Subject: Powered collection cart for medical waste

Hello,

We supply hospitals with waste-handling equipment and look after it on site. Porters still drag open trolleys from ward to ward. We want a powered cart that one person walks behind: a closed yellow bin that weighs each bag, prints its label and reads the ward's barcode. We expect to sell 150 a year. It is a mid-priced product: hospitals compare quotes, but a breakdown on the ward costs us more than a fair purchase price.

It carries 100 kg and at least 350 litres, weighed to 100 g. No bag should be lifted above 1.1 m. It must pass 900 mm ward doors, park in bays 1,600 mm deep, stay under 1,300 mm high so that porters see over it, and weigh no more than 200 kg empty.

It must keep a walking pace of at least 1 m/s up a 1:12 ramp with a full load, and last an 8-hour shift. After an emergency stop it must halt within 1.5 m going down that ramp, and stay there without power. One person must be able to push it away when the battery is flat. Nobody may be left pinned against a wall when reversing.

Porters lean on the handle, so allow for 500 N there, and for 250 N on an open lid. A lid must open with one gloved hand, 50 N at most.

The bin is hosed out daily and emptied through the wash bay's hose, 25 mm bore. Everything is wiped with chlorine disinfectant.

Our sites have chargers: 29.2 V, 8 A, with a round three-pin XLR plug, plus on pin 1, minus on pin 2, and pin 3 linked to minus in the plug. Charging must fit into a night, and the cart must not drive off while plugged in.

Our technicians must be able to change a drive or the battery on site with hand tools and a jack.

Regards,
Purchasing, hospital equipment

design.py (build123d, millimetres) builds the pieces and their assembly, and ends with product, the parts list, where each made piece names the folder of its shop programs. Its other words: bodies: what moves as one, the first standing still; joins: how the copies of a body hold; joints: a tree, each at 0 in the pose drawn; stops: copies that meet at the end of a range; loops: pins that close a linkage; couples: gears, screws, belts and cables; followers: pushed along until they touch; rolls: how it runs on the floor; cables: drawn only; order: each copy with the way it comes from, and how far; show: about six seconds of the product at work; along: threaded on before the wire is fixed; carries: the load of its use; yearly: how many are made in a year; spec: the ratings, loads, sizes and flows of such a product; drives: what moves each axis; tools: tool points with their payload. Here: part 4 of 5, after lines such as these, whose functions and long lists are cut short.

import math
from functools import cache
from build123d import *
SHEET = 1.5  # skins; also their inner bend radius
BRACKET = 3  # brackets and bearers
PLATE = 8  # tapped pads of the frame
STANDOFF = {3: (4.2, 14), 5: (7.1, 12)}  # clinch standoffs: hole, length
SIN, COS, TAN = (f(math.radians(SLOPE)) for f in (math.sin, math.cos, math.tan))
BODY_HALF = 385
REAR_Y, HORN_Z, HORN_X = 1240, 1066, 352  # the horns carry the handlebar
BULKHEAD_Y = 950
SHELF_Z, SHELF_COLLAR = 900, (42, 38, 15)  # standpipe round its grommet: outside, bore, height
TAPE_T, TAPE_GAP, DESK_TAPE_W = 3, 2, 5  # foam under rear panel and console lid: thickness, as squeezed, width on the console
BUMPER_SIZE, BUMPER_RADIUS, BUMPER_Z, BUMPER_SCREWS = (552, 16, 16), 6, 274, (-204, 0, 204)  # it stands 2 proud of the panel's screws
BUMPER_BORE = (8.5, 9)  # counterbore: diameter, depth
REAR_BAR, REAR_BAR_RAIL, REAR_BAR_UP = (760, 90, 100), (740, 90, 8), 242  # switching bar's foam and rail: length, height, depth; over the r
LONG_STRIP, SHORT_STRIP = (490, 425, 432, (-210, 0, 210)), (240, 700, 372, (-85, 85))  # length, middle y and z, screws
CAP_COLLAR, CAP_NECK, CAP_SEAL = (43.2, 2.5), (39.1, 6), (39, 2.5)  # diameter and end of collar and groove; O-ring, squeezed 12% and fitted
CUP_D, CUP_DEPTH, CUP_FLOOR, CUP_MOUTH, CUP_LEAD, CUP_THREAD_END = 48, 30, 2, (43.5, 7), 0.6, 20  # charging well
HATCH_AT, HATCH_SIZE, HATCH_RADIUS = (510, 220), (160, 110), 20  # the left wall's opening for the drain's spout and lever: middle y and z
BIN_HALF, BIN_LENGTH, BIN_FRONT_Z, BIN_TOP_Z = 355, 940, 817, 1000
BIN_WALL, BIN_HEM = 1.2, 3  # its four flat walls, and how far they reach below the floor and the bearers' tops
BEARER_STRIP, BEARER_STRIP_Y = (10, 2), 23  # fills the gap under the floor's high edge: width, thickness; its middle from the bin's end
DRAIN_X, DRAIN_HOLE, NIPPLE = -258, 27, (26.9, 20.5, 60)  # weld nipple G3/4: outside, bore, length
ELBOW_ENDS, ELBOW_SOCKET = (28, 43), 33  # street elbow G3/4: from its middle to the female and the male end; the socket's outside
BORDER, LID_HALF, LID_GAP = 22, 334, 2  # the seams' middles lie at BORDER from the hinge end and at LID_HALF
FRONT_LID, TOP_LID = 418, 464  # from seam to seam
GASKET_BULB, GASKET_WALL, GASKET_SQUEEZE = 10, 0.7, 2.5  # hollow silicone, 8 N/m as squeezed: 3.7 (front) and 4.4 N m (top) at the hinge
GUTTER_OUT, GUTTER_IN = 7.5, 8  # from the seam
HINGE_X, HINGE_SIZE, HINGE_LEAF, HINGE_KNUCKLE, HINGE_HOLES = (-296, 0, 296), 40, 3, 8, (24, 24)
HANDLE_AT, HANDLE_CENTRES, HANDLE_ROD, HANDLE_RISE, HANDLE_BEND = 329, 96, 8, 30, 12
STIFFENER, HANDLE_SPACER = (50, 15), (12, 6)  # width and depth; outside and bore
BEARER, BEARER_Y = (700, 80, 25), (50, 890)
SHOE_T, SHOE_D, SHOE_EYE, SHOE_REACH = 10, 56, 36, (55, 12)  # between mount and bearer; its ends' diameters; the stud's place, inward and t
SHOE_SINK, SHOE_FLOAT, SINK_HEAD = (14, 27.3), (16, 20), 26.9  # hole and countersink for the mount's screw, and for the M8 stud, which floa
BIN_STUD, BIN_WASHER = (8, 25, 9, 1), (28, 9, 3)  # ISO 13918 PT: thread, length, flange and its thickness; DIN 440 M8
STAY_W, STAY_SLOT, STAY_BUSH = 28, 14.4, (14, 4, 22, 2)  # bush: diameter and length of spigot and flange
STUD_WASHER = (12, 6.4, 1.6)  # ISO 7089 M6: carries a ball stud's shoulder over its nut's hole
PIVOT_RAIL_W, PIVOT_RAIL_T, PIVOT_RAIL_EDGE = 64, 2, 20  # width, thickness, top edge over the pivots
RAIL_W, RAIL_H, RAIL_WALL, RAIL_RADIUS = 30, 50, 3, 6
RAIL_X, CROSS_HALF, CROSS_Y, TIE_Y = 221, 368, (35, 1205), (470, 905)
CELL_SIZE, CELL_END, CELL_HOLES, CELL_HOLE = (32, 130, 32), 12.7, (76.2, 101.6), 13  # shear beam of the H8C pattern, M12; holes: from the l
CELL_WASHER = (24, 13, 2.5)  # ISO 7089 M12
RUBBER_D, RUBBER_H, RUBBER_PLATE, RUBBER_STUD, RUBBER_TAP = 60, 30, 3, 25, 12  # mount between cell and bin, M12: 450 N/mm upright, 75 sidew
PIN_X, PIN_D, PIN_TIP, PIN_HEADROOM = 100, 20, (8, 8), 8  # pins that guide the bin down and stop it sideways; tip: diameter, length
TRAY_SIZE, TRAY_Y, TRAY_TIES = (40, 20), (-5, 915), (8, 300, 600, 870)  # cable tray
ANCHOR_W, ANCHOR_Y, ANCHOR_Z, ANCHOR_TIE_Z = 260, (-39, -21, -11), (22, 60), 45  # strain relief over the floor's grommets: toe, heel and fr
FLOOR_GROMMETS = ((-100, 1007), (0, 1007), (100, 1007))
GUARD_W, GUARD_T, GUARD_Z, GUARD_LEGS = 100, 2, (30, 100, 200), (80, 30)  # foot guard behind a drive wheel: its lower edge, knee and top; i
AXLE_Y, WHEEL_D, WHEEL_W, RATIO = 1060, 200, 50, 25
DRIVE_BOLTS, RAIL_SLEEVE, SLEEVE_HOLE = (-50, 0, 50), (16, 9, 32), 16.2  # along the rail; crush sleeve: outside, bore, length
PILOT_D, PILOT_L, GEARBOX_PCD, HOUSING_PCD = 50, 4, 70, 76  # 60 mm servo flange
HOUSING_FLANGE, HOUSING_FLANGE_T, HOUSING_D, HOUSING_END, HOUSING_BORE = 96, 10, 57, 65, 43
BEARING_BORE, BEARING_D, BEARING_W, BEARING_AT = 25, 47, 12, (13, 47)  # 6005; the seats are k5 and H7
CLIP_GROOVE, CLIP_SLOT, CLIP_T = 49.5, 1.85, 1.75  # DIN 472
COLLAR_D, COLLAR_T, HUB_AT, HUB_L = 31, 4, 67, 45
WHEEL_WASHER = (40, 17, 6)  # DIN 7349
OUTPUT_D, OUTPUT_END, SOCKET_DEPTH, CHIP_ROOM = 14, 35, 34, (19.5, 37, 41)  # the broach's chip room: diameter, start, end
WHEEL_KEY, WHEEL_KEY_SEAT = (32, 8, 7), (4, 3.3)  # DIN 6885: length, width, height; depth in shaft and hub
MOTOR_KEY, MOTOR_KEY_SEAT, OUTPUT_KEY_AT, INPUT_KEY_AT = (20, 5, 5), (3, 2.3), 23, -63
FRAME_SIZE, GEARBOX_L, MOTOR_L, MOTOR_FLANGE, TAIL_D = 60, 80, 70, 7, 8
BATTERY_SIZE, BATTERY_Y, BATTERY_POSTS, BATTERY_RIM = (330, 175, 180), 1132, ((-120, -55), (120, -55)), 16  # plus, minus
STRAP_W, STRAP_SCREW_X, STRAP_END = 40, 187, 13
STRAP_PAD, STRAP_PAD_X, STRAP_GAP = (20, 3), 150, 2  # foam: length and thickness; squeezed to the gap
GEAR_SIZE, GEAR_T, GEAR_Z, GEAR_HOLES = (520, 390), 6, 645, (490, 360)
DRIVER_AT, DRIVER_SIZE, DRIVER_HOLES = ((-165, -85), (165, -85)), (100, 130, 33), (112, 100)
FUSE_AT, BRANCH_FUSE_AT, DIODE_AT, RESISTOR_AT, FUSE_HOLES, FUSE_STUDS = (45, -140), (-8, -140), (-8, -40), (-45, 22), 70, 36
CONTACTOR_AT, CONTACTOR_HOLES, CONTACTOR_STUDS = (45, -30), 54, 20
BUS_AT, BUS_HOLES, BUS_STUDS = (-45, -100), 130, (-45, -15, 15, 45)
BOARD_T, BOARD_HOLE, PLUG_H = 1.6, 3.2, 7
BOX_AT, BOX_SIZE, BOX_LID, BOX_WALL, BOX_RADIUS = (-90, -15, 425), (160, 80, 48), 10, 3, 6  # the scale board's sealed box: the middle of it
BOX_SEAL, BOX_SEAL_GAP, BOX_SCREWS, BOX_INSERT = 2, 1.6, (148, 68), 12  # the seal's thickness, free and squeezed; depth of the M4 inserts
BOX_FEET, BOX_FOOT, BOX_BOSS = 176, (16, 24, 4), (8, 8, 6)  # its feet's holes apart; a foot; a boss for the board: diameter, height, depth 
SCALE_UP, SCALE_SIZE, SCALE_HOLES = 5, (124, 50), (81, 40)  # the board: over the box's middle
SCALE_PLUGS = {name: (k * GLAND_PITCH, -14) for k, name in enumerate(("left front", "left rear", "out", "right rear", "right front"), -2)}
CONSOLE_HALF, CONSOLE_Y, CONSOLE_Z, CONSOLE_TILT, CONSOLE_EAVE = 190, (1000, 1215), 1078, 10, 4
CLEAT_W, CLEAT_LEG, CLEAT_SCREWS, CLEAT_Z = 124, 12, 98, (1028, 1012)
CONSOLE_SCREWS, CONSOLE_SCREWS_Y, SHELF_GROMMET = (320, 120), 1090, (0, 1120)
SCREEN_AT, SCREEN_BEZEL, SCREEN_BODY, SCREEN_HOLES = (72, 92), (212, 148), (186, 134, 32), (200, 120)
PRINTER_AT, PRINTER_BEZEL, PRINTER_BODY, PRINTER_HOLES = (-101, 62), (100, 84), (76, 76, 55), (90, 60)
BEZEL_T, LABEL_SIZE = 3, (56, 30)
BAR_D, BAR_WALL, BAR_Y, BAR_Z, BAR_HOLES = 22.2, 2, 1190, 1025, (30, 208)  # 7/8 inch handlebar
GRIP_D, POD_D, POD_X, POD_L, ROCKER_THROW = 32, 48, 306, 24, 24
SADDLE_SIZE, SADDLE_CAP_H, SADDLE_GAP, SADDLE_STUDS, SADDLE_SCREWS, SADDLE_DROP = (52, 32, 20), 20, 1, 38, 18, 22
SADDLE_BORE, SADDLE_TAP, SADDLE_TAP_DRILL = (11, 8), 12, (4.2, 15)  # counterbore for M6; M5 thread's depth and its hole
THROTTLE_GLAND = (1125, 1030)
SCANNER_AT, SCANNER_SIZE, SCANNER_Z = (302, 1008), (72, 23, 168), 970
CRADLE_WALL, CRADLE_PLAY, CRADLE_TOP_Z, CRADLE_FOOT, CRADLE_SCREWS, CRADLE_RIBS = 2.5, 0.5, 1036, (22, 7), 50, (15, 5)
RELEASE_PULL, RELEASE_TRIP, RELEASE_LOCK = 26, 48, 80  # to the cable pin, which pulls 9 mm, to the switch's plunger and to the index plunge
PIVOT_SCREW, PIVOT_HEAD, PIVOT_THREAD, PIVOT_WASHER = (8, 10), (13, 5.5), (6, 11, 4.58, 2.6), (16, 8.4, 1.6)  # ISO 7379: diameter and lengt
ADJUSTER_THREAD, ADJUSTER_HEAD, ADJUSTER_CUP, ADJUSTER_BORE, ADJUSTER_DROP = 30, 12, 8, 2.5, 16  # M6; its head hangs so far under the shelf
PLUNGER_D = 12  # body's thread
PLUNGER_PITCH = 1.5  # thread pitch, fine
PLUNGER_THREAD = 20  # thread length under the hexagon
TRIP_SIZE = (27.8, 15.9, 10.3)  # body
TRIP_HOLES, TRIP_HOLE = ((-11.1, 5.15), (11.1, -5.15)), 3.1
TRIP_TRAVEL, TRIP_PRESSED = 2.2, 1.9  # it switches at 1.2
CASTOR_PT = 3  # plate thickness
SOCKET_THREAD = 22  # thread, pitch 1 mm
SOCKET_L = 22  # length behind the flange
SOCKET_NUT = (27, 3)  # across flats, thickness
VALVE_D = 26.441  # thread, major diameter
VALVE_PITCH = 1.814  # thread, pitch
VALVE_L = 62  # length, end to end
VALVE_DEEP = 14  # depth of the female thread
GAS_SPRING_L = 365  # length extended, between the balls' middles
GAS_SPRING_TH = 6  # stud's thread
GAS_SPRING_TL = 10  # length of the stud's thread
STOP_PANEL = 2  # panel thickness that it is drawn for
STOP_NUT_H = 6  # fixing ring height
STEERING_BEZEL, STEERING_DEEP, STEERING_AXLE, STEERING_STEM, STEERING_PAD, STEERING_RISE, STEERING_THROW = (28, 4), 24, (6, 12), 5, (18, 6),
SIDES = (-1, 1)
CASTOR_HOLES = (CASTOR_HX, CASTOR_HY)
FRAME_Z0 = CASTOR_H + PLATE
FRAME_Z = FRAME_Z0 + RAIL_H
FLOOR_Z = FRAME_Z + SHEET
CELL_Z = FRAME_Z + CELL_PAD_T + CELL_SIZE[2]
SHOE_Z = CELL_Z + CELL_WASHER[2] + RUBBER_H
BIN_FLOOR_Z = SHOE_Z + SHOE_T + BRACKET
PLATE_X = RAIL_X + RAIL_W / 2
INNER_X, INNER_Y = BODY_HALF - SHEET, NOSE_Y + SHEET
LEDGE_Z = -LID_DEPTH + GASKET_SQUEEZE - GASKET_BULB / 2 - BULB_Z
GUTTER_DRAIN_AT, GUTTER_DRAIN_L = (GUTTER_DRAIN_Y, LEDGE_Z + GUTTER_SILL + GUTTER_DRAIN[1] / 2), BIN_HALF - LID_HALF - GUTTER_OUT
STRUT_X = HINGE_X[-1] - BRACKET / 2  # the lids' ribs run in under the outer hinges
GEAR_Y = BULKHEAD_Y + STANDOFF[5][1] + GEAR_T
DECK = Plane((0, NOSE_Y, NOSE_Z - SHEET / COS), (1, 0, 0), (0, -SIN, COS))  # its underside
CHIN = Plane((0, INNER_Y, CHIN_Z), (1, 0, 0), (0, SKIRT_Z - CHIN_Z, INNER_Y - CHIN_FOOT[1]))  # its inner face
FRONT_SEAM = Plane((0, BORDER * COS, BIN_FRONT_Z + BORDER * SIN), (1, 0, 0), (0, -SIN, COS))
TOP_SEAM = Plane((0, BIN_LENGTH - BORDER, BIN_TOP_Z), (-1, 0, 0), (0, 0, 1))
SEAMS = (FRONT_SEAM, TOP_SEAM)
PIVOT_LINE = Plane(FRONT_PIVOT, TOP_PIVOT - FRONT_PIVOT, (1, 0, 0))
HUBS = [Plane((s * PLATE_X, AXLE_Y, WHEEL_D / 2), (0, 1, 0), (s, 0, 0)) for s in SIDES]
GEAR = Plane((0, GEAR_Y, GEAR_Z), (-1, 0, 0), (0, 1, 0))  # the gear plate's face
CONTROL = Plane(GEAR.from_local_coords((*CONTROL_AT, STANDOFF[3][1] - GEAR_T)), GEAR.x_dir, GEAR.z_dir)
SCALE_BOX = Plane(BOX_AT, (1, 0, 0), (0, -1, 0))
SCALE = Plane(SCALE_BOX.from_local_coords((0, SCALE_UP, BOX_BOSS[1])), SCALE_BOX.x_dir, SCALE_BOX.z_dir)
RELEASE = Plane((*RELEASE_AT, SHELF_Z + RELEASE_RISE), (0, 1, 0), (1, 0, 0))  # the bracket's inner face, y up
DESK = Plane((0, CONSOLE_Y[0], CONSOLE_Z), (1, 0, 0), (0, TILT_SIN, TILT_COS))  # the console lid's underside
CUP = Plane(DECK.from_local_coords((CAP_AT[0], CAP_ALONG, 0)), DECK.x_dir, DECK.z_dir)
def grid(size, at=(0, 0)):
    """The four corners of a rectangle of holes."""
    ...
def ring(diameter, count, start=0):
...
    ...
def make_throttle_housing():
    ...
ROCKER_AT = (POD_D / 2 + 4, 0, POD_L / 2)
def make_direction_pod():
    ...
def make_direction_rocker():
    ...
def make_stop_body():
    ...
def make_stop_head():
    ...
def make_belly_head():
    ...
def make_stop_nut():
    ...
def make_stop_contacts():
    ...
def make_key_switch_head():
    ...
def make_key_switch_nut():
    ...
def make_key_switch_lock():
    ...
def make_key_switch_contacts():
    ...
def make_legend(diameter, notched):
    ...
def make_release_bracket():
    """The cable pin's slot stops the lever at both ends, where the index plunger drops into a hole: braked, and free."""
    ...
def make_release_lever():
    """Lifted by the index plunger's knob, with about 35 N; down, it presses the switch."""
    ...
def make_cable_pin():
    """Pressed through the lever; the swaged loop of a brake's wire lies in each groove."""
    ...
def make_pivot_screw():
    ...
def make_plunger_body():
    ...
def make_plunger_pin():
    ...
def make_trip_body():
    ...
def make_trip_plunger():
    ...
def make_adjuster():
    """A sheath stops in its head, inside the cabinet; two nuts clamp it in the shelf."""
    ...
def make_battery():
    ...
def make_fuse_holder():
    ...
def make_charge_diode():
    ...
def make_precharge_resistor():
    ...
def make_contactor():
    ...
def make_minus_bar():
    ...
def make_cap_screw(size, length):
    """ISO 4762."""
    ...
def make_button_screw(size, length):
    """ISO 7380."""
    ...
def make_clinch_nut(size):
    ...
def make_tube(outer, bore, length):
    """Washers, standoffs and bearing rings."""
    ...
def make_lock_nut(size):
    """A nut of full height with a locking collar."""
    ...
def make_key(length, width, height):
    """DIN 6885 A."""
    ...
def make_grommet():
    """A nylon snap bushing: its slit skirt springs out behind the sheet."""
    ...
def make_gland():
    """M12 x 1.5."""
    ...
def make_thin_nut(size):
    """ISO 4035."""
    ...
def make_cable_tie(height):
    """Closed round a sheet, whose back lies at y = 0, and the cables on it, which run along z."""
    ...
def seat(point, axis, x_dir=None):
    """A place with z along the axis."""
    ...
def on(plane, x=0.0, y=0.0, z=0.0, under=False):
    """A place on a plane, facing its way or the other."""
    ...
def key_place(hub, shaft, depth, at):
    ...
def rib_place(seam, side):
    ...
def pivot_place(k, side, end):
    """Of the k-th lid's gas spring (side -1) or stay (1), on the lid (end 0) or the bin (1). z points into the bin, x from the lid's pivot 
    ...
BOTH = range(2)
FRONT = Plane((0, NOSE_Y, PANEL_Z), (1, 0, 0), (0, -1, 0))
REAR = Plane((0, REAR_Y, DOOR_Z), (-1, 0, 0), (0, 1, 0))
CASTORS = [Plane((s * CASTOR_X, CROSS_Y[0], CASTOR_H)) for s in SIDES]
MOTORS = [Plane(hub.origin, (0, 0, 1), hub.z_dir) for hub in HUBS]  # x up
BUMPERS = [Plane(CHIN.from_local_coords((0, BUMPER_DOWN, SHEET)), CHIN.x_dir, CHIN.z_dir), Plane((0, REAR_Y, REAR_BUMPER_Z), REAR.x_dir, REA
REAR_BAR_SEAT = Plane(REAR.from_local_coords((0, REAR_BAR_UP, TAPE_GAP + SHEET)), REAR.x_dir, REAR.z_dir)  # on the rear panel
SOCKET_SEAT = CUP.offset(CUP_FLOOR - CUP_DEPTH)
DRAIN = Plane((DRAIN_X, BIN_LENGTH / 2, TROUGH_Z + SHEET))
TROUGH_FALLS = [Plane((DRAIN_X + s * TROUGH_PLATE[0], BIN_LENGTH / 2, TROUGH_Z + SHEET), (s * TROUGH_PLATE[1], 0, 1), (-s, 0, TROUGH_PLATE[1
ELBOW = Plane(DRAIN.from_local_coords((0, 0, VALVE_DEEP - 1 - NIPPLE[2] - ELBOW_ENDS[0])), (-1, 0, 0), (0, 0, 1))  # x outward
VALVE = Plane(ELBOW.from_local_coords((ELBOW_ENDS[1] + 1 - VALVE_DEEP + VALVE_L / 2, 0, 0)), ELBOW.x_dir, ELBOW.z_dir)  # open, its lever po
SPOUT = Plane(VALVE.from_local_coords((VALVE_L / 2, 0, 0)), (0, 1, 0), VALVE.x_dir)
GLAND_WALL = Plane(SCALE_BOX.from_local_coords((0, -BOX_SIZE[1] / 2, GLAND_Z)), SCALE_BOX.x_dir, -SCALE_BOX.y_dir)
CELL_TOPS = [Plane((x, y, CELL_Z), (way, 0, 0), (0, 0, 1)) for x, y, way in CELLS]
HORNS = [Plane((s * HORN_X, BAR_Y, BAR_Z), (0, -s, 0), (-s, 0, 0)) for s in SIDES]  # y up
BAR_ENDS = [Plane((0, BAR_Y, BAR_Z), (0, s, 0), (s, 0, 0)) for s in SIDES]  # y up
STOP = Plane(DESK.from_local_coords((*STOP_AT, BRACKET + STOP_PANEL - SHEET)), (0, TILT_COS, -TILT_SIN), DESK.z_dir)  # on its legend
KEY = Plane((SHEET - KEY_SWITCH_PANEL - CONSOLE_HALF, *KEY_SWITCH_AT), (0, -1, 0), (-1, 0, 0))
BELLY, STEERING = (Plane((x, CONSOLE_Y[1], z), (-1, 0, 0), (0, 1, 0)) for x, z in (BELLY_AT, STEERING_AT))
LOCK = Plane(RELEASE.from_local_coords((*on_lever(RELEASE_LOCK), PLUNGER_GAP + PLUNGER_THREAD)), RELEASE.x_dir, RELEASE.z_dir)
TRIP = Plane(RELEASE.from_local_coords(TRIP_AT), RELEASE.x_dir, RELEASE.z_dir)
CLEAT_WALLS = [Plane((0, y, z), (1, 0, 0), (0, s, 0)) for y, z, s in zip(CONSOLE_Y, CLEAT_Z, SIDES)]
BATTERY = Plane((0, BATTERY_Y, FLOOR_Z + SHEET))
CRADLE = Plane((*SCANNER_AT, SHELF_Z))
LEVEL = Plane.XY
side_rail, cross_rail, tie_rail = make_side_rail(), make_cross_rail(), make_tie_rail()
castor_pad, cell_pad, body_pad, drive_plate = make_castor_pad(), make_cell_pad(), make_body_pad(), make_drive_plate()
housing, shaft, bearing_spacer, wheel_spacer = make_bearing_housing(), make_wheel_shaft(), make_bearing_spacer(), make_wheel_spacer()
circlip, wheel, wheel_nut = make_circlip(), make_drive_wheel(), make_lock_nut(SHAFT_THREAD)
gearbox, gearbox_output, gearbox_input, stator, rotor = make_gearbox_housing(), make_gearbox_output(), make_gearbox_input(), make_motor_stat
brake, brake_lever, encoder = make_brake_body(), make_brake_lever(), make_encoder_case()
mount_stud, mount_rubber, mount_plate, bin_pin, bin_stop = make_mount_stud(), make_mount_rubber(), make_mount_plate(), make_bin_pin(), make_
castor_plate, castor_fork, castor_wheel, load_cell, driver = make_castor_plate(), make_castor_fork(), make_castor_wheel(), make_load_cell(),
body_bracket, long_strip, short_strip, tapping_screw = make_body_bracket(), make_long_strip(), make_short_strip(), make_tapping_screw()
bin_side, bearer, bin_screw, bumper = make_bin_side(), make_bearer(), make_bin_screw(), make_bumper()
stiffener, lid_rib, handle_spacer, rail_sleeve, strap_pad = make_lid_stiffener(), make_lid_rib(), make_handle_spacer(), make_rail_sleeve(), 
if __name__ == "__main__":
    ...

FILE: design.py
    handle, handle_foot, fixed_leaf, moving_leaf = make_handle(), make_handle_foot(), make_hinge_fixed_leaf(), make_hinge_moving_leaf()
    spring_tube, spring_rod, tube_stud, rod_stud = make_gas_spring_tube(), make_gas_spring_rod(), make_gas_spring_tube_stud(), make_gas_spring_rod_stud()
    stay, stay_bush = make_lid_stay(), make_stay_bush()
    bar_collar, saddle, bar_cap = make_bar_collar(), make_bar_saddle(), make_bar_cap()
    standoff = {size: make_tube(outer, size, length) for size, (outer, length) in STANDOFF.items()}
    foot_guard, bin_shoe, bin_stud, adjuster = make_foot_guard(), make_bin_shoe(), make_bin_stud(), make_adjuster()
    grommet, gland, gland_nut = make_grommet(), make_gland(), make_thin_nut(12)
    assembly = Compound(children=[
        *[Location((s * RAIL_X, RAIL_Y, FRAME_Z0), (0, 0, 90)) * side_rail for s in SIDES],  # Side rail
        *[Pos(0, y, FRAME_Z0) * cross_rail for y in CROSS_Y],  # Cross rail
        *[Pos(0, y, FRAME_Z0) * tie_rail for y in TIE_Y],  # Tie rail
        *[on(castor) * castor_pad for castor in CASTORS],  # Castor pad
        *[on(top, z=FRAME_Z - CELL_Z) * cell_pad for top in CELL_TOPS],  # Cell pad
        *[Pos(x, y, FRAME_Z) * bin_pin for x, y in PINS],  # Bin pin
        *[Pos(x, y, top - PLATE) * body_pad for x, y, top, foot in MOUNTS],  # Body pad
        *[seat((s * (CROSS_HALF - GUARD_W / 2), CROSS_Y[1] - RAIL_W / 2, (GUARD_Z[0] + GUARD_Z[2]) / 2), (0, 1, 0), (0, 0, 1)) * foot_guard for s in SIDES],  # Foot guard
        *[seat(hub.origin, hub.z_dir, (0, s, 0)) * drive_plate for s, hub in zip(SIDES, HUBS)],  # Drive plate
        *[seat((s * PLATE_X, AXLE_Y + y, FRAME_Z0 + RAIL_H / 2), (-s, 0, 0)) * rail_sleeve for s in SIDES for y in DRIVE_BOLTS],  # Rail sleeve
        *[seat((s * (PLATE_X - RAIL_SLEEVE[2]), AXLE_Y + y, FRAME_Z0 + RAIL_H / 2), (-s, 0, 0)) * make_cap_screw(8, 40) for s in SIDES for y in DRIVE_BOLTS],  # Drive screw
        seat((0, sum(TRAY_Y) / 2, FRAME_Z), (0, 0, -1), (0, 1, 0)) * make_cable_tray(),  # Cable tray
        *[on(Plane.XZ.offset(-y), 0, FRAME_Z) * make_cable_tie(6) for y in TRAY_TIES],  # Tray tie
        Pos(0, FLOOR_GROMMETS[0][1], FLOOR_Z) * make_cable_anchor(),  # Cable anchor
        *[Pos(x, y + ANCHOR_Y[2], FLOOR_Z + ANCHOR_TIE_Z) * make_cable_tie(10) for x, y in FLOOR_GROMMETS],  # Anchor tie
        Pos(BOX_AT[0], CROSS_Y[0], FRAME_Z) * make_scale_bracket(),  # Scale bracket
        Pos(0, 0, FRAME_Z) * make_cabinet_floor(),  # Cabinet floor
        Pos(0, BATTERY_Y, FLOOR_Z) * make_battery_tray(),  # Battery tray
        *[on(castor) * castor_plate for castor in CASTORS],  # Castor plate
        *[on(castor) * Rot(0, 0, -90) * castor_fork for castor in CASTORS],  # Castor fork
        *[on(castor) * Rot(0, 0, -90) * castor_wheel for castor in CASTORS],  # Castor wheel
        *[on(castor, x, y, -CASTOR_PT, True) * make_cap_screw(8, 12) for castor in CASTORS for x, y in grid(CASTOR_HOLES)],  # Castor screw
        *[on(hub) * housing for hub in HUBS],  # Bearing housing
        *[on(hub, z=z) * make_tube(BEARING_D, 32.1, BEARING_W) for hub in HUBS for z in BEARING_AT],  # Bearing outer ring
        *[on(hub, z=z) * make_tube(32, BEARING_BORE, BEARING_W) for hub in HUBS for z in BEARING_AT],  # Bearing inner ring
        *[on(hub, z=BEARING_AT[0] + BEARING_W) * bearing_spacer for hub in HUBS],  # Bearing spacer
        *[on(hub, z=CLIP_AT + CLIP_SLOT - CLIP_T) * circlip for hub in HUBS],  # Circlip
        *[on(hub) * shaft for hub in HUBS],  # Wheel shaft
        *[on(hub, z=CLIP_AT) * wheel_spacer for hub in HUBS],  # Wheel spacer
        *[key_place(hub, BEARING_BORE, WHEEL_KEY_SEAT[0], KEY_AT) * make_key(*WHEEL_KEY) for hub in HUBS],  # Wheel key
        *[on(hub) * wheel for hub in HUBS],  # Drive wheel
        *[on(hub, z=HUB_AT + HUB_L) * make_tube(*WHEEL_WASHER) for hub in HUBS],  # Wheel washer
        *[on(hub, z=HUB_AT + HUB_L + WHEEL_WASHER[2]) * wheel_nut for hub in HUBS],  # Wheel nut
        *[on(hub, x, y, PLATE + HOUSING_FLANGE_T) * make_cap_screw(8, 20) for hub in HUBS for x, y in ring(HOUSING_PCD, 4)],  # Housing screw
        *[on(hub, x, y, PLATE + HOUSING_FLANGE_T) * make_cap_screw(5, 30) for hub in HUBS for x, y in ring(GEARBOX_PCD, 4, 45)],  # Gearbox screw
        *[on(hub) * gearbox for hub in HUBS],  # Gearbox housing
        *[on(hub) * gearbox_output for hub in HUBS],  # Gearbox output
        *[on(hub) * gearbox_input for hub in HUBS],  # Gearbox input
        *[key_place(hub, OUTPUT_D, MOTOR_KEY_SEAT[0], OUTPUT_KEY_AT) * make_key(*MOTOR_KEY) for hub in HUBS],  # Output key
        *[key_place(hub, OUTPUT_D, MOTOR_KEY_SEAT[0], INPUT_KEY_AT) * make_key(*MOTOR_KEY) for hub in HUBS],  # Input key
        *[on(motor) * stator for motor in MOTORS],  # Motor stator
        *[on(hub) * rotor for hub in HUBS],  # Motor rotor
        *[on(hub, x, y, -GEARBOX_L - MOTOR_FLANGE, True) * make_cap_screw(4, 16) for hub in HUBS for x, y in ring(GEARBOX_PCD, 4, 45)],  # Motor screw
        *[on(motor) * brake for motor in MOTORS],  # Brake body
        *[on(motor) * brake_lever for motor in MOTORS],  # Brake lever
        *[on(motor) * encoder for motor in MOTORS],  # Encoder case
        *[on(top) * load_cell for top in CELL_TOPS],  # Load cell
        *[on(top, 0, y) * make_cap_screw(12, 45) for top in CELL_TOPS for y in CELL_HOLES],  # Cell screw
        *[on(top) * make_tube(*CELL_WASHER) for top in CELL_TOPS],  # Cell washer
        *[on(top, z=CELL_WASHER[2]) * mount_stud for top in CELL_TOPS],  # Mount stud
        *[on(top, z=CELL_WASHER[2]) * mount_rubber for top in CELL_TOPS],  # Mount rubber
        *[on(top, z=CELL_WASHER[2]) * mount_plate for top in CELL_TOPS],  # Mount plate
        *[seat((x, y, SHOE_Z), (0, 0, 1), Vector(spot) - Vector(x, y)) * bin_shoe for (x, y, way), spot in zip(CELLS, BIN_STUDS)],  # Bin shoe
        *[Pos(x, y, SHOE_Z + SHOE_T - (SHOE_SINK[1] - SINK_HEAD) / 2) * bin_screw for x, y, way in CELLS],  # Bin screw
        on(SCALE_BOX) * make_scale_box(),  # Scale box
        *[on(SCALE_BOX, x, y, -BRACKET, True) * make_clinch_nut(4) for x, y in BOX_FOOT_HOLES],  # Scale box nut
        *[on(SCALE_BOX, x, y, BOX_FOOT[2]) * make_cap_screw(4, 10) for x, y in BOX_FOOT_HOLES],  # Scale box screw
        *[on(GLAND_WALL, x) * gland for x, y in SCALE_PLUGS.values()],  # Scale gland
        *[on(GLAND_WALL, x, 0, -BOX_WALL, True) * gland_nut for x, y in SCALE_PLUGS.values()],  # Scale gland nut
        on(SCALE_BOX, z=BOX_SIZE[2] + BOX_SEAL_GAP - BOX_SEAL) * make_scale_box_seal(),  # Scale box seal
        on(SCALE_BOX, z=BOX_SIZE[2] + BOX_SEAL_GAP) * make_scale_box_lid(),  # Scale box lid
        *[on(SCALE_BOX, x, y, BOX_SIZE[2] + BOX_SEAL_GAP + BOX_LID) * make_cap_screw(4, 20) for x, y in grid(BOX_SCREWS)],  # Scale lid screw
        on(SCALE) * make_scale_board(),  # Scale board
        *[on(SCALE, x, y, BOARD_T) * make_cap_screw(3, 6) for x, y in grid(SCALE_HOLES)],  # Scale board screw
        *[on(LEVEL, x, y, FRAME_Z, True) * grommet for x, y in FLOOR_GROMMETS],  # Floor grommet
        on(BATTERY) * make_battery(),  # Battery
        Pos(0, BATTERY_Y, FLOOR_Z) * make_battery_strap(),  # Battery strap
        *[on(BATTERY, s * STRAP_PAD_X, 0, BATTERY_SIZE[2] + STRAP_GAP) * strap_pad for s in SIDES],  # Strap pad
        *[on(LEVEL, s * STRAP_SCREW_X, BATTERY_Y, FRAME_Z, True) * make_clinch_nut(6) for s in SIDES],  # Strap nut
        *[Pos(s * STRAP_SCREW_X, BATTERY_Y, FLOOR_Z + SHEET) * make_cap_screw(6, 8) for s in SIDES],  # Strap screw
        on(GEAR, z=-GEAR_T) * make_gear_plate(),  # Gear plate
        *[on(GEAR, x, y, BULKHEAD_Y - GEAR_Y) * standoff[5] for x, y in grid(GEAR_HOLES)],  # Gear standoff
        *[on(GEAR, x, y) * make_cap_screw(5, 16) for x, y in grid(GEAR_HOLES)],  # Gear plate screw
        *[on(GEAR, *at) * driver for at in DRIVER_AT],  # Motor driver
        on(GEAR, *FUSE_AT) * make_fuse_holder(),  # Fuse holder
        on(GEAR, *BRANCH_FUSE_AT) * make_fuse_holder(),  # Branch fuse holder
        on(GEAR, *DIODE_AT) * make_charge_diode(),  # Charge diode
        on(GEAR, *RESISTOR_AT) * make_precharge_resistor(),  # Precharge resistor
        on(GEAR, *CONTACTOR_AT) * make_contactor(),  # Contactor
        on(GEAR, *BUS_AT) * make_minus_bar(),  # Minus bar
        *[on(GEAR, x, y, 3) * make_cap_screw(4, 10) for x, y in GEAR_TAPS],  # Gear screw
        *[on(CONTROL, x, y, -STANDOFF[3][1]) * standoff[3] for x, y in CONTROL_POSTS],  # Control standoff
        on(CONTROL) * make_control_board(),  # Control board
        *[on(CONTROL, x, y, BOARD_T) * make_cap_screw(3, 8) for x, y in CONTROL_POSTS],  # Control board screw
        Location() * make_nose(),  # Nose
        on(CHIN) * make_chin(),  # Chin
        Pos(-INNER_X, 0, 0) * make_left_wall(),  # Left wall
        on(Plane.YZ.offset(SHEET / 2 - BODY_HALF), *HATCH_AT) * make_hatch_trim(),  # Hatch trim
        Pos(INNER_X, 0, 0) * make_right_wall(),  # Right wall
        on(DECK) * make_deck(),  # Deck
        Pos(0, BULKHEAD_Y, 0) * make_bulkhead(),  # Bulkhead
        Location() * make_shelf(),  # Shelf
        Pos(*SHELF_GROMMET, SHELF_Z) * make_shelf_collar(),  # Shelf collar
        on(Plane.XZ.offset(-REAR_Y)) * make_rear_wall(),  # Rear wall
        *[Location((x, y, foot), (0, 0, 180 * (x < 0))) * body_bracket for x, y, top, foot in MOUNTS],  # Body bracket
        *[Pos(x, y, foot + BRACKET) * make_tube(*BIN_WASHER) for x, y, top, foot in MOUNTS],  # Body washer
        *[Pos(x, y, foot + BRACKET + BIN_WASHER[2]) * make_cap_screw(8, 16) for x, y, top, foot in MOUNTS],  # Body screw
        on(FRONT) * make_service_panel(),  # Service panel
        *[on(FRONT, x, y, -SHEET, True) * make_clinch_nut(3) for x, y in PANEL_SCREWS],  # Service panel nut
        *[on(FRONT, x, y, SHEET) * make_button_screw(3, 6) for x, y in PANEL_SCREWS],  # Service panel screw
        on(REAR, z=TAPE_GAP) * make_rear_panel(),  # Rear panel
        on(REAR, z=TAPE_GAP - TAPE_T) * make_rear_gasket(),  # Rear gasket
        *[on(REAR, x, y, -SHEET, True) * make_clinch_nut(5) for x, y in DOOR_SCREWS],  # Rear panel nut
        *[on(REAR, x, y, TAPE_GAP + SHEET) * make_button_screw(5, 8) for x, y in DOOR_SCREWS],  # Rear panel screw
        on(REAR_BAR_SEAT) * make_switching_bar_rail(),  # Switching bar rail
        on(REAR_BAR_SEAT) * make_switching_bar_foam(),  # Switching bar foam
        *[on(REAR_BAR_SEAT, x, y, -SHEET, True) * make_button_screw(5, 8) for x, y in REAR_BAR_HOLES],  # Switching bar screw
        *[on(face) * bumper for face in BUMPERS],  # Bumper
        *[on(face, x, 0, -SHEET, True) * make_clinch_nut(4) for face in BUMPERS for x in BUMPER_SCREWS],  # Bumper nut
        *[on(face, x, 0, BUMPER_SIZE[2] - BUMPER_BORE[1]) * make_cap_screw(4, 12) for face in BUMPERS for x in BUMPER_SCREWS],  # Bumper screw
        *[seat((s * BODY_HALF, *LONG_STRIP[1:3]), (s, 0, 0), (0, COS, SIN)) * long_strip for s in SIDES],  # Long strip
        *[seat((s * BODY_HALF, *SHORT_STRIP[1:3]), (s, 0, 0), (0, COS, SIN)) * short_strip for s in SIDES],  # Short strip
        *[seat((s * INNER_X, y, z), (-s, 0, 0)) * tapping_screw for s in SIDES for y, z in STRIP_SCREWS[0] + STRIP_SCREWS[1]],  # Strip screw
        on(CUP) * make_charging_well(),  # Charging well
        on(CUP, z=SHEET) * make_charging_cap(),  # Charging cap
        on(CUP, z=SHEET - (CAP_COLLAR[1] + CAP_NECK[1]) / 2) * make_cap_seal(),  # Cap seal
        on(SOCKET_SEAT) * make_socket_shell(),  # Charging socket shell
        on(SOCKET_SEAT) * make_socket_insert(),  # Charging socket insert
        on(SOCKET_SEAT) * make_socket_contacts(),  # Charging socket pins
        on(SOCKET_SEAT) * make_socket_nut(),  # Charging socket nut
        Location() * make_bin_hood(),  # Bin hood
        on(Plane.XZ.offset(-BIN_WALL)) * make_bin_front(),  # Bin front
        on(Plane.XZ.offset(-BIN_LENGTH)) * make_bin_back(),  # Bin back
        *[on(Plane.YZ.offset(x)) * bin_side for x in (-BIN_HALF, BIN_HALF - BIN_WALL)],  # Bin side
        Pos(0, 0, BIN_FLOOR_Z) * make_bin_floor(),  # Bin floor
        on(TROUGH_FALLS[0]) * make_short_trough_plate(),  # Short trough plate
        on(TROUGH_FALLS[1]) * make_long_trough_plate(),  # Long trough plate
        *[Pos(0, y, BIN_FLOOR_Z) * make_bearer_strip() for y in (BEARER_STRIP_Y, BIN_LENGTH - BEARER_STRIP_Y)],  # Bearer strip
        *[Pos(0, y, BIN_FLOOR_Z) * bearer for y in BEARER_Y],  # Bearer
        *[Location((PIN_X, y, BIN_FLOOR_Z - BEARER[2]), (0, 0, 180 * k)) * bin_stop for k, y in enumerate(BEARER_Y)],  # Bin stop
        on(DRAIN) * make_drain_nipple(),  # Drain nipple
        on(ELBOW) * make_drain_elbow(),  # Drain elbow
        on(SPOUT) * make_drain_spout(),  # Drain spout
        on(VALVE) * make_valve_body(),  # Drain valve body
        on(VALVE) * Rot(0, 0, -90) * make_valve_handle(),  # Drain valve handle
        *[on(LEVEL, x, y, SHOE_Z + SHOE_T, True) * bin_stud for x, y in BIN_STUDS],  # Bin stud
        *[on(LEVEL, x, y, SHOE_Z, True) * make_tube(*BIN_WASHER) for x, y in BIN_STUDS],  # Bin washer
        *[on(LEVEL, x, y, SHOE_Z - BIN_WASHER[2], True) * make_lock_nut(8) for x, y in BIN_STUDS],  # Bin nut
        on(FRONT_SEAM) * make_front_gutter(),  # Front gutter
        on(TOP_SEAM) * make_top_gutter(),  # Top gutter
        *[seat((s * BIN_HALF, *tuple(seam.from_local_coords((0, *GUTTER_DRAIN_AT)))[1:]), (-s, 0, 0)) * make_gutter_drain() for s in SIDES for seam in SEAMS],  # Gutter drain
        on(FRONT_SEAM, z=LEDGE_Z) * make_front_gasket(),  # Front gasket
        on(TOP_SEAM, z=LEDGE_Z) * make_top_gasket(),  # Top gasket
        on(FRONT_SEAM) * make_front_lid(),  # Front lid
        on(TOP_SEAM) * make_top_lid(),  # Top lid
        *[on(seam, 0, HANDLE_AT, -SHEET - STIFFENER[1], True) * stiffener for seam in SEAMS],  # Lid stiffener
        *[on(seam, x, y, -SHEET, True) * handle_spacer for seam in SEAMS for x, y in HANDLE_SCREWS],  # Handle spacer
        *[on(seam, 0, HANDLE_AT) * handle for seam in SEAMS],  # Handle
        *[on(seam, x, y) * handle_foot for seam in SEAMS for x, y in HANDLE_SCREWS],  # Handle foot
        *[on(seam, x, y, -SHEET - STIFFENER[1], True) * make_button_screw(5, 25) for seam in SEAMS for x, y in HANDLE_SCREWS],  # Handle screw
        *[on(seam, x) * fixed_leaf for seam in SEAMS for x in HINGE_X],  # Hinge fixed leaf
        *[on(seam, x) * moving_leaf for seam in SEAMS for x in HINGE_X],  # Hinge moving leaf
        *[on(seam, x, -HINGE_HOLES[1] / 2, -SHEET, True) * make_clinch_nut(4) for seam in SEAMS for x in HINGE_SCREWS],  # Hood nut
        *[on(seam, x, HINGE_HOLES[1] / 2, -SHEET, True) * make_clinch_nut(4) for seam in SEAMS for x in HINGE_SCREWS],  # Lid nut
        *[on(seam, x, -HINGE_HOLES[1] / 2, HINGE_LEAF) * make_button_screw(4, 8) for seam in SEAMS for x in HINGE_SCREWS],  # Hood screw
        *[on(seam, x, HINGE_HOLES[1] / 2, HINGE_LEAF) * make_button_screw(4, 8) for seam in SEAMS for x in HINGE_SCREWS],  # Lid screw
        *[rib_place(seam, s) * lid_rib for seam in SEAMS for s in SIDES],  # Lid rib
        on(PIVOT_LINE, z=-STRUT_X) * make_left_pivot_rail(),  # Left pivot rail
        on(PIVOT_LINE, z=STRUT_X) * make_right_pivot_rail(),  # Right pivot rail
        *[pivot_place(k, s, 0) * on(LEVEL, z=-BRACKET, under=True) * make_clinch_nut(6) for k in BOTH for s in SIDES],  # Rib nut
        *[pivot_place(k, s, 1) * on(LEVEL, z=-PIVOT_RAIL_T, under=True) * make_clinch_nut(6) for k in BOTH for s in SIDES],  # Rail nut
        *[pivot_place(k, -1, end) * make_tube(*STUD_WASHER) for k in BOTH for end in BOTH],  # Stud washer
        *[pivot_place(k, -1, 0) * Pos(0, 0, STUD_WASHER[2]) * tube_stud for k in BOTH],  # Gas spring tube stud
        *[pivot_place(k, -1, 0) * Pos(0, 0, STUD_WASHER[2]) * spring_tube for k in BOTH],  # Gas spring tube
        *[pivot_place(k, -1, 1) * Pos(-GAS_SPRING_L, 0, STUD_WASHER[2]) * spring_rod for k in BOTH],  # Gas spring rod
        *[pivot_place(k, -1, 1) * Pos(-GAS_SPRING_L, 0, STUD_WASHER[2]) * rod_stud for k in BOTH],  # Gas spring rod stud
        *[pivot_place(k, 1, 0) * Pos(0, 0, (STAY_BUSH[1] - BRACKET) / 2) * stay for k in BOTH],  # Lid stay
        *[pivot_place(k, 1, end) * stay_bush for k in BOTH for end in BOTH],  # Stay bush
        *[pivot_place(k, 1, end) * Pos(0, 0, STAY_BUSH[1] + STAY_BUSH[3]) * make_button_screw(6, 12) for k in BOTH for end in BOTH],  # Stay screw
        Pos(*SHELF_GROMMET, SHELF_Z) * grommet,  # Shelf grommet
        *[Pos(x, y, SHELF_Z) * gland for x, y in SHELF_GLANDS],  # Shelf gland
        *[on(LEVEL, x, y, SHELF_Z - SHEET, True) * gland_nut for x, y in SHELF_GLANDS],  # Shelf gland nut
        Location() * make_console_box(),  # Console box
        *[on(LEVEL, x, y, SHELF_Z - SHEET, True) * make_clinch_nut(6) for x, y in SHELF_SCREWS],  # Console nut
        *[Pos(x, y, SHELF_Z + SHEET) * make_cap_screw(6, 8) for x, y in SHELF_SCREWS],  # Console screw
        seat((-CONSOLE_HALF, *THROTTLE_GLAND), (-1, 0, 0)) * gland,  # Throttle gland
        seat((SHEET - CONSOLE_HALF, *THROTTLE_GLAND), (1, 0, 0)) * gland_nut,  # Gland nut
        on(DESK) * make_console_lid(),  # Console lid
        on(DESK) * make_console_gasket(),  # Console gasket
        Location() * make_front_cleat(),  # Front cleat
        Location() * make_rear_cleat(),  # Rear cleat
        *[on(wall, s * CLEAT_SCREWS / 2, 0, -2 * SHEET, True) * make_clinch_nut(6) for wall in CLEAT_WALLS for s in SIDES],  # Cleat nut

        *[on(wall, s * CLEAT_SCREWS / 2) * make_cap_screw(6, 8) for wall in CLEAT_WALLS for s in SIDES],  # Cleat screw
        on(DESK, *SCREEN_AT, BRACKET) * make_screen(),  # Touch screen
        on(DESK, *PRINTER_AT, BRACKET) * make_printer(),  # Label printer
        on(DESK, *PRINTER_AT, BRACKET) * make_printer_label(),  # Printer label
        *[on(DESK, x, y, BRACKET + BEZEL_T) * make_button_screw(3, 6) for x, y in DESK_TAPS],  # Bezel screw
        on(STOP) * make_legend(60, False),  # Stop legend
        on(STOP) * make_stop_body(),  # Stop button body
        on(STOP) * make_stop_head(),  # Stop button head
        on(STOP, z=SHEET - BRACKET) * make_stop_nut(),  # Stop button nut
        on(STOP) * make_stop_contacts(),  # Stop button contacts
        on(BELLY) * make_stop_body(),  # Belly button body
        on(BELLY) * make_belly_head(),  # Belly button head
        on(BELLY, z=STOP_PANEL - SHEET) * make_stop_nut(),  # Belly button nut
        on(BELLY) * make_stop_contacts(),  # Belly button contacts
        on(STEERING) * make_steering_body(),  # Steering body
        on(STEERING) * make_steering_lever(),  # Steering lever
        on(STEERING, z=STOP_PANEL - SHEET) * make_stop_nut(),  # Steering nut
        on(KEY) * make_legend(45, True),  # Key legend
        on(KEY) * make_key_switch_head(),  # Key switch head
        on(KEY) * make_key_switch_lock(),  # Key switch lock
        on(KEY) * make_key_switch_nut(),  # Key switch nut
        on(KEY) * make_key_switch_contacts(),  # Key switch contacts
        Pos(0, BAR_Y, BAR_Z) * make_handlebar(),  # Handlebar
        Pos(0, BAR_Y, BAR_Z) * make_bar_grommet(),  # Bar grommet
        *[on(end, z=CONSOLE_HALF) * bar_collar for end in BAR_ENDS],  # Bar collar
        on(BAR_ENDS[0], z=GRIP_X) * make_twist_grip(),  # Twist grip
        on(BAR_ENDS[0], z=POD_X) * make_throttle_housing(),  # Throttle housing
        on(BAR_ENDS[1], z=GRIP_X + POD_L) * make_fixed_grip(),  # Fixed grip
        on(BAR_ENDS[1], z=GRIP_X) * make_direction_pod(),  # Direction pod
        on(BAR_ENDS[1], ROCKER_AT[0] - 3, 0, GRIP_X + ROCKER_AT[2]) * Rot(0, 0, -ROCKER_THROW / 2) * make_direction_rocker(),  # Direction rocker
        *[on(horn) * saddle for horn in HORNS],  # Bar saddle
        *[on(horn) * Rot(0, 0, 180) * bar_cap for horn in HORNS],  # Bar cap
        *[on(horn, x, y, -SHEET, True) * make_clinch_nut(6) for horn in HORNS for x, y in SADDLE_HOLES],  # Saddle nut
        *[on(horn, x, y, SADDLE_SIZE[2] - SADDLE_BORE[1]) * make_cap_screw(6, 20) for horn in HORNS for x, y in SADDLE_HOLES],  # Saddle screw
        *[on(horn) * seat((x, SADDLE_CAP_H, z), (0, 1, 0)) * make_cap_screw(5, 30) for horn in HORNS for x, z in CLAMP_SPOTS],  # Clamp screw
        on(RELEASE) * make_release_bracket(),  # Release bracket
        *[on(LEVEL, x, y, SHELF_Z - SHEET, True) * make_clinch_nut(6) for x, y in RELEASE_BOLTS],  # Release nut
        *[Pos(x, y, SHELF_Z + BRACKET) * make_cap_screw(6, 10) for x, y in RELEASE_BOLTS],  # Release screw
        on(RELEASE) * make_tube(*PIVOT_WASHER),  # Pivot washer
        on(RELEASE, z=PIVOT_WASHER[2]) * make_release_lever(),  # Release lever
        on(RELEASE) * make_pivot_screw(),  # Pivot screw
        on(RELEASE, z=-BRACKET, under=True) * make_lock_nut(6),  # Pivot nut
        on(RELEASE, *CABLE_PIN_AT, LEVER_MIDDLE) * make_cable_pin(),  # Cable pin
        on(LOCK) * make_plunger_body(),  # Index plunger body
        on(LOCK) * make_plunger_pin(),  # Index plunger pin
        on(RELEASE, *on_lever(RELEASE_LOCK), PIVOT_WASHER[2] + PLATE) * gland_nut,  # Index plunger nut
        on(TRIP) * make_trip_body(),  # Release switch body
        on(TRIP, y=-TRIP_PRESSED) * make_trip_plunger(),  # Release switch plunger
        *[on(TRIP, x, y, TRIP_SIZE[2]) * make_cap_screw(3, 14) for x, y in TRIP_HOLES],  # Release switch screw
        *[Pos(x, y, SHELF_Z - ADJUSTER_DROP) * adjuster for x, y in ADJUSTERS],  # Cable adjuster
        *[on(LEVEL, x, y, z, z < SHELF_Z) * make_thin_nut(6) for k, (x, y) in enumerate(ADJUSTERS) for z in (SHELF_Z - SHEET, SHELF_Z + k * BRACKET)],  # Adjuster nut
        on(CRADLE) * make_scanner_cradle(),  # Scanner cradle
        *[on(CRADLE, x, y, -SHEET, True) * make_clinch_nut(4) for x, y in CRADLE_HOLES],  # Cradle nut
        *[on(CRADLE, x, y, CRADLE_FOOT[1]) * make_tube(9, 4.3, 0.8) for x, y in CRADLE_HOLES],  # Cradle washer
        *[on(CRADLE, x, y, CRADLE_FOOT[1] + 0.8) * make_cap_screw(4, 12) for x, y in CRADLE_HOLES],  # Cradle screw
        Pos(*SCANNER_AT, SCANNER_Z) * make_dock(),  # Dock contacts
        Pos(*SCANNER_AT, SCANNER_Z) * make_scanner(),  # Scanner
        Pos(*SCANNER_AT, SCANNER_Z) * make_scanner_window(),  # Scanner window
    ])


# The product

def copies(name, first, last=None):
    """Copies 1 to first, or first to last."""
    return [f"{name}-{k}" for k in (range(1, first + 1) if last is None else range(first, last + 1))]


def share(name, count, k):
    """The count copies that belong to the k-th of several like groups."""
    return copies(name, count * k + 1, count * (k + 1))


def made(name, material, finish):
    return {name: {"folder": name.lower().replace(" ", "_"), "material": material, "finish": finish}}


def bought(name, what, material, finish, grams, **more):
    return {name: {"bought": what, "material": material, "finish": finish, "grams": grams, **more}}


def tapped(size, pitch, spots, start, end, male=False):
    return [{"male": male, "d": size, "pitch": pitch, "from": [x, y, start], "to": [x, y, end]} for x, y in spots]


GREY, LIGHT_GREY, YELLOW, FRAME_GREY = "#9ba0a6 paint", "#b4b7b2 paint", "#ebd524 paint", "#3a3c40 paint"
DC01, S235 = "steel DC01", "mild steel S235"
MADE = [
    (S235, FRAME_GREY, "Side rail, Cross rail, Tie rail, Castor pad, Cell pad, Body pad, Bin pin, Rail sleeve"),
    ("structural steel S355", "zinc steel", "Drive plate"),
    (DC01, FRAME_GREY, "Cable tray, Scale bracket, Foot guard"),
    (S235, "zinc steel", "Bin shoe, Release lever"),
    (DC01, "zinc steel", "Battery strap, Release bracket"),
    ("stainless steel 316L", "stainless steel", "Lid stay"),
    ("aluminium 5052-H32", "aluminium", "Gear plate"),
    ("aluminium 5052-H32", LIGHT_GREY, "Rear panel"),
    (DC01, GREY, "Nose, Chin, Left wall, Right wall, Deck, Bulkhead, Shelf, Rear wall, Body bracket, Cabinet floor, Battery tray, Cable anchor"),
    (S235, GREY, "Charging well, Shelf collar"),
    (DC01, LIGHT_GREY, "Service panel, Console box, Console lid, Front cleat, Rear cleat"),
    ("stainless steel 316L", YELLOW, "Bearer strip, Short trough plate, Long trough plate, Bin hood, Bin front, Bin back, Bin side, Bin floor, Bearer, Bin stop, Front gutter, Top gutter, Front lid, Top lid, Lid stiffener, Lid rib, Left pivot rail, Right pivot rail"),
    ("stainless steel 316L", YELLOW, "Handle spacer, Gutter drain"),
    (S235, "black paint", "Handlebar"),
    ("aluminium 6061-T6", "aluminium", "Bearing housing"),
    ("aluminium 6061-T6", "black anodised", "Bar saddle, Bar cap"),
    ("steel C45", "blackened steel", "Wheel shaft"),
    ("free-cutting steel 11SMnPb30", "blackened steel", "Bearing spacer, Wheel spacer"),
    ("stainless steel 304", "stainless steel", "Handle, Handle foot, Stay bush, Cable pin"),
    ("HDPE", "#202220 plastic", "Bumper"),
    ("HDPE", "#ebd524 plastic", "Long strip, Short strip"),
    ("acetal (POM)", "#ebd524 plastic", "Charging cap"),
    ("acetal (POM)", "black plastic", "Bar collar"),
    ("PA12", "#dedcd0 plastic", "Scanner cradle"),
    ("FR4", "green", "Control board, Scale board"),
]
# All machine screws of drives, castors, cells, shoes, body, hinges, handles, stays and bar clamps, and the studs of gas springs and mounts, go in with medium threadlocker;
# the drain's threads with pipe sealant, and its spout with PTFE tape, since it comes off before the bin is lifted out.
STANDARD = {
    "ISO4762 M3x6": "Scale board screw", "ISO4762 M3x8": "Control board screw", "ISO4762 M3x14": "Release switch screw", "ISO4762 M4x10": "Gear screw, Scale box screw",
    "ISO4762 M4x12": "Bumper screw, Cradle screw", "ISO4762 M4x16": "Motor screw", "ISO4762 M4x20": "Scale lid screw", "ISO4762 M6x10": "Release screw",
    "ISO4762 M5x16": "Gear plate screw", "ISO4762 M5x30": "Gearbox screw, Clamp screw", "ISO4762 M6x8": "Cleat screw, Strap screw, Console screw", "ISO4762 M6x20": "Saddle screw",
    "ISO4762 M8x12": "Castor screw", "ISO4762 M8x16": "Body screw", "ISO4762 M8x20": "Housing screw", "ISO4762 M8x40": "Drive screw", "ISO4762 M12x45": "Cell screw",
    "ISO10642 M12x20": "Bin screw", "ISO7380 M3x6": "Service panel screw, Bezel screw", "ISO7380 M4x8": "Hood screw, Lid screw", "ISO7380 M5x8": "Rear panel screw, Switching bar screw",
    "ISO7380 M5x25": "Handle screw", "ISO7380 M6x12": "Stay screw", "TAPPING 4.2x13": "Strip screw",
    "CLINCH M3": "Service panel nut", "CLINCH M4": "Bumper nut, Hood nut, Lid nut, Cradle nut, Scale box nut", "CLINCH M5": "Rear panel nut",
    "CLINCH M6": "Strap nut, Rib nut, Rail nut, Console nut, Cleat nut, Saddle nut, Release nut", "STANDOFF M3x14": "Control standoff", "STANDOFF M5x12": "Gear standoff",
    "ISO7089 M4": "Cradle washer", "ISO7089 M6": "Stud washer", "ISO7089 M12": "Cell washer", "ISO10511 M16x1.5": "Wheel nut", "BEARING 6005": "Bearing outer ring, Bearing inner ring",
    "ORING 39x2.5": "Cap seal", "GLAND M12": "Throttle gland, Shelf gland, Scale gland", "ISO4035 M12x1.5": "Gland nut, Shelf gland nut, Scale gland nut, Index plunger nut",
    "ISO4035 M6": "Adjuster nut", "ISO7040 M6": "Pivot nut", "ISO7040 M8": "Bin nut", "NYLON M8": "Pivot washer",
}
CASTOR = "swivel castor, top plate 100 x 85, 125 x 37 polyurethane, 200 kg"
GEARBOX = "planetary gearbox 60 mm, square flange, 25:1, 40 N m, keyed shaft 14"
MOTOR = "brushless servo motor 60 mm, 24 V 200 W, 3000 rpm, 0.64 N m, IP65, with 1024-line encoder and spring-applied 1 N m brake with hand release"
HINGE = "surface hinge 40 x 40 x 3, stainless, 2 screws a leaf"
STRUT = "gas spring 6/15, stroke 150, length 365, 80 N, damped both ways, ball sockets on stainless studs"
STOP_BUTTON = "emergency stop button 22 mm, 40 mm head, twist release, 2 NC"
BELLY_BUTTON = "palm push button 22 mm, 90 mm head, spring return, IP65, 2 NC"
STEERING_UNIT = "Hall thumb joystick 22 mm, one axis, 5 V, sprung to centre, IP67"
INDEX_PLUNGER = "index plunger M12x1.5, pin 6, travel 6, no rest position"
MICROSWITCH = "sealed snap-action microswitch V3, plunger, IP67, 5 A 30 V DC, with potted lead"
SCALE_CASE = "flanged polycarbonate box 160 x 80 x 60, IP67"
KEY_SWITCH = "panel key switch 22 mm, 2 positions, maintained, 1 NO, 10 A"
THROTTLE = "Hall twist throttle for a 22.2 bar, 5 V, spring return"
POD = "handlebar rocker switch for a 22.2 bar, forward and reverse, 24 V 2 A"
SOCKET = "XLR panel socket, round, M22, 3 contacts, push-in without latch, 50 V 16 A"
PRINTER = "panel label printer 58 mm, 9 to 36 V, 36 W, USB, with its roll"
SCANNER = "hand computer with barcode scanner, its own cell and concentric 5 V charging contacts"
MOUNT = "rubber buffer mount 60 x 30 M12, stud 25 mm and tapped hole"
DRAIN_VALVE = "ball valve G3/4, female, lever, DN 20, 30 bar, stainless"
GROMMET = "nylon snap bushing for a 30 mm hole, 1.5 mm panel"
SAFETY_BAR = "foam safety bumper 760 x 90 x 100 on an aluminium rail, gives way 55 mm after it switches, 8.2 k end resistor, IP65"
BOUGHT = [
    bought("Castor plate", CASTOR, "zinc steel", "zinc steel", 304), bought("Castor fork", CASTOR, "zinc steel", "zinc steel", 430),
    bought("Castor wheel", CASTOR, "rubber", "black rubber", 358),
    bought("Drive wheel", "drive wheel 200 x 50, polyurethane on cast iron, bore 25 with keyway, 500 kg", "cast iron", "#2e2e30 paint", 4200),
    bought("Circlip", "bore circlip DIN 472 47 x 1.75, groove 49.5 x 1.85", "spring steel", "blackened spring steel", 6.5, flexible=True),
    bought("Wheel washer", "thick washer DIN 7349 M16, 40 x 6", "steel", "zinc steel", 48),
    bought("Wheel key", "parallel key DIN6885 A 8 x 7 x 32, steel C45", "steel C45", "bright steel", 13),
    bought("Output key", "parallel key DIN6885 A 5 x 5 x 20, steel C45", "steel C45", "bright steel", 3.7),
    bought("Input key", "parallel key DIN6885 A 5 x 5 x 20, steel C45", "steel C45", "bright steel", 3.7),
    bought("Gearbox housing", GEARBOX, "steel", "blackened steel", 750,
           threads=tapped(5, 0.8, ring(GEARBOX_PCD, 4, 45), 0, -12) + tapped(4, 0.7, ring(GEARBOX_PCD, 4, 45), -GEARBOX_L, 12 - GEARBOX_L)),
    bought("Gearbox output", GEARBOX, "steel", "bright steel", 400), bought("Gearbox input", GEARBOX, "steel", "bright steel", 95),
    bought("Motor stator", MOTOR, "aluminium", "black paint", 680), bought("Motor rotor", MOTOR, "steel", "bright steel", 350),
    bought("Brake body", MOTOR, "steel", "black paint", 380), bought("Brake lever", MOTOR, "steel", "zinc steel", 45), bought("Encoder case", MOTOR, "aluminium", "black paint", 60),
    bought("Load cell", "shear-beam load cell 250 kg, H8C pattern, 130 x 32 x 32, 350 ohm, 3 mV/V, IP67", "alloy steel", "nickel", 850, threads=tapped(12, 1.75, [(0, 0)], 0, -CELL_SIZE[2])),
    bought("Mount stud", MOUNT, "zinc steel", "zinc steel", 88, threads=tapped(12, 1.75, [(0, 0)], 0, -RUBBER_STUD, True)),
    bought("Mount rubber", MOUNT, "rubber NR", "black rubber", 75),
    bought("Mount plate", MOUNT, "zinc steel", "zinc steel", 76, threads=tapped(12, 1.75, [(0, 0)], RUBBER_H, RUBBER_H - RUBBER_TAP)),
    bought("Battery", "LiFePO4 battery 25.6 V 40 Ah, 60 A, with protection board and thermistor", "ABS", "#23456e plastic", 10500),
    bought("Motor driver", "servo driver 24 V, 15 A rated, 35 A peak, RS-485 with time-out, with enable input", "aluminium", "black anodised aluminium", 420),
    bought("Fuse holder", "MIDI fuse holder with 50 A 32 V fuse", "pa6", "black plastic", 55),
    bought("Branch fuse holder", "bolt-down fuse holder with 10 A 32 V fuse", "pa6", "black plastic", 55),
    bought("Charge diode", "Schottky blocking diode module 25 A 100 V, insulated base", "pa6", "black plastic", 80),
    bought("Precharge resistor", "bolt-down wirewound resistor 10 ohm 50 W", "aluminium", "aluminium", 60),
    bought("Contactor", "sealed DC contactor 100 A, coil 24 V 0.25 A", "pa6", "black plastic", 190),
    bought("Minus bar", "bus bar with four M6 studs, 100 A", "pa6", "black plastic", 130),
    bought("Floor grommet", GROMMET, "pa6", "black plastic", 1.6, flexible=True), bought("Shelf grommet", GROMMET, "pa6", "black plastic", 1.6, flexible=True),
    bought("Bar grommet", "rubber grommet for an 8 mm hole, 2 mm wall, bore 5", "rubber", "black rubber", 0.4, flexible=True),
    *(bought(name, "cable tie 4.8 x 200, nylon, 220 N", "pa66", "natural white nylon", 0.8, flexible=True) for name in ("Tray tie", "Anchor tie")),
    bought("Strap pad", "self-adhesive foam tape 40 x 3, cut 20 long", "foam", "black foam", 0.3),
    bought("Rear gasket", "self-adhesive closed-cell EPDM foam tape 25 x 3, 2.6 m, punched at the screws", "foam", "black foam", 25),
    bought("Console gasket", "self-adhesive closed-cell EPDM foam tape 5 x 3, 1.2 m", "foam", "black foam", 2.4),
    *(bought(f"{name} gasket", f"push-on edge seal, hollow silicone bulb 10 x 0.7, 40 Shore A, frame {2 * (LID_HALF - GUTTER_IN)} x {length - 2 * GUTTER_IN} with vulcanised corners",
             "silicone", "black rubber", grams, tube=GASKET_BULB) for name, length, grams in (("Front", FRONT_LID, 138), ("Top", TOP_LID, 144))),
    bought("Hatch trim", "push-on edge trim for 1.5 sheet, EPDM, 0.5 m", "rubber EPDM", "black rubber", 19),
    bought("Switching bar rail", SAFETY_BAR, "aluminium", "aluminium", 1440, threads=tapped(5, 0.8, REAR_BAR_HOLES, 0, REAR_BAR_RAIL[2])),
    bought("Switching bar foam", SAFETY_BAR, "foam", "black foam", 1300),
    bought("Bin stud", "weld stud M8 x 25, ISO 13918 PT, stainless A2-50", "stainless steel 304", "stainless steel", 9.5, threads=tapped(8, 1.25, [(0, 0)], 2, BIN_STUD[1], True)),
    *(bought(name, "large washer DIN 440 M8, 28 x 3", "steel", "zinc steel", 13) for name in ("Bin washer", "Body washer")),
    bought("Scale box", f"base of a {SCALE_CASE}, with brass inserts and five M12 holes", "PC", "grey plastic", 136,
           threads=tapped(3, 0.5, BOX_BOSSES, BOX_BOSS[1], BOX_BOSS[1] - BOX_BOSS[2]) + tapped(4, 0.7, grid(BOX_SCREWS), BOX_SIZE[2], BOX_SIZE[2] - BOX_INSERT)),
    bought("Scale box lid", f"lid of a {SCALE_CASE}", "PC", "grey plastic", 58), bought("Scale box seal", f"lid seal of a {SCALE_CASE}", "silicone", "black rubber", 3.5),
    bought("Drain elbow", "street elbow G3/4, female and male, ISO 4144", "stainless steel 316", "stainless steel", 125,
           threads=[*tapped(VALVE_D, VALVE_PITCH, [(0, 0)], ELBOW_ENDS[0], ELBOW_ENDS[0] + 1 - VALVE_DEEP),
                    {"male": True, "d": VALVE_D, "pitch": VALVE_PITCH, "from": [ELBOW_ENDS[1] - VALVE_DEEP - 3, 0, 0], "to": [ELBOW_ENDS[1], 0, 0]}]),
    bought("Drain spout", "hose tail G3/4 for a 25 mm hose, bore 20", "stainless steel 316", "stainless steel", 130, threads=tapped(VALVE_D, VALVE_PITCH, [(0, 0)], 0, 1 - VALVE_DEEP, True)),
    bought("Drain nipple", "weld nipple G3/4 x 60, EN 10241", "stainless steel 316", "stainless steel", 110,
           threads=tapped(VALVE_D, VALVE_PITCH, [(0, 0)], VALVE_DEEP + 3 - NIPPLE[2], -NIPPLE[2], True)),
    bought("Drain valve body", DRAIN_VALVE, "stainless steel 316", "stainless steel", 260,
           threads=[{"male": False, "d": VALVE_D, "pitch": VALVE_PITCH, "from": [s * VALVE_L / 2, 0, 0], "to": [s * (VALVE_L / 2 - VALVE_DEEP), 0, 0]} for s in SIDES]),
    bought("Drain valve handle", DRAIN_VALVE, "stainless steel 316", "red", 70),
    bought("Dock contacts", "spring charging connector, 2 concentric poles, 5 V 2 A, barrel 12", "brass", "gold", 6),
    bought("Charging socket shell", SOCKET, "zinc alloy, nickel plated", "nickel", 18, threads=tapped(SOCKET_THREAD, 1, [(0, 0)], 0, -SOCKET_L, True)),
    bought("Charging socket insert", SOCKET, "pa6", "black plastic", 6),
    bought("Charging socket pins", SOCKET, "brass, silver plated", "brass", 2.4),
    bought("Charging socket nut", SOCKET, "brass, nickel plated", "nickel", 6, threads=tapped(SOCKET_THREAD, 1, [(0, 0)], -CUP_FLOOR, -CUP_FLOOR - SOCKET_NUT[1])),
    bought("Hinge fixed leaf", HINGE, "stainless steel 304", "stainless steel", 26), bought("Hinge moving leaf", HINGE, "stainless steel 304", "stainless steel", 19),
    bought("Gas spring tube", STRUT, S235, "black paint", 95), bought("Gas spring rod", STRUT, "steel C35", "chrome", 47),
    *(bought(f"Gas spring {end} stud", STRUT, "stainless steel 304", "stainless steel", 6, threads=tapped(GAS_SPRING_TH, 1, [(x, 0)], 0, -GAS_SPRING_TL, True))
      for end, x in (("tube", 0), ("rod", GAS_SPRING_L))),
    bought("Touch screen", "7 inch panel touch computer, 9 to 36 V, 10 W, with radio, RS-485 and USB", "ABS", "black plastic", 600),
    bought("Label printer", PRINTER, "ABS", "#d8d8d2 plastic", 260), bought("Printer label", PRINTER, "paper", "white", 55),
    *(entry for name, unit, head in (("Stop", STOP_BUTTON, 14), ("Belly", BELLY_BUTTON, 45)) for entry in (
        bought(f"{name} button body", unit, "pa6", "black plastic", 14, threads=tapped(22, 1.5, [(0, 0)], -13, -0.5, True)),
        bought(f"{name} button head", unit, "pa6", "red plastic" if name == "Stop" else "black plastic", head),
        bought(f"{name} button nut", unit, "pa6", "grey plastic", 4, threads=tapped(22, 1.5, [(0, 0)], -STOP_PANEL - STOP_NUT_H, -STOP_PANEL)),
        bought(f"{name} button contacts", unit, "pa6", "grey plastic", 28))),
    bought("Steering body", STEERING_UNIT, "pa6", "black plastic", 14, threads=tapped(22, 1.5, [(0, 0)], -STEERING_DEEP, -SHEET, True)),
    bought("Steering lever", STEERING_UNIT, "pa6", "black plastic", 3),
    bought("Steering nut", STEERING_UNIT, "pa6", "grey plastic", 4, threads=tapped(22, 1.5, [(0, 0)], -STOP_PANEL - STOP_NUT_H, -STOP_PANEL)),
    bought("Pivot screw", "shoulder screw 8 x 10, M6, ISO 7379, 12.9", "alloy steel 12.9", "blackened steel", 11.1, threads=tapped(6, 1, [(0, 0)], -PIVOT_THREAD[3], -PIVOT_THREAD[1], True)),
    bought("Index plunger body", INDEX_PLUNGER, "zinc steel", "zinc steel", 16, threads=tapped(PLUNGER_D, PLUNGER_PITCH, [(0, 0)], -1, -PLUNGER_THREAD, True)),
    bought("Index plunger pin", INDEX_PLUNGER, "steel pin, blackened, with a pa6 knob", "black", 16),
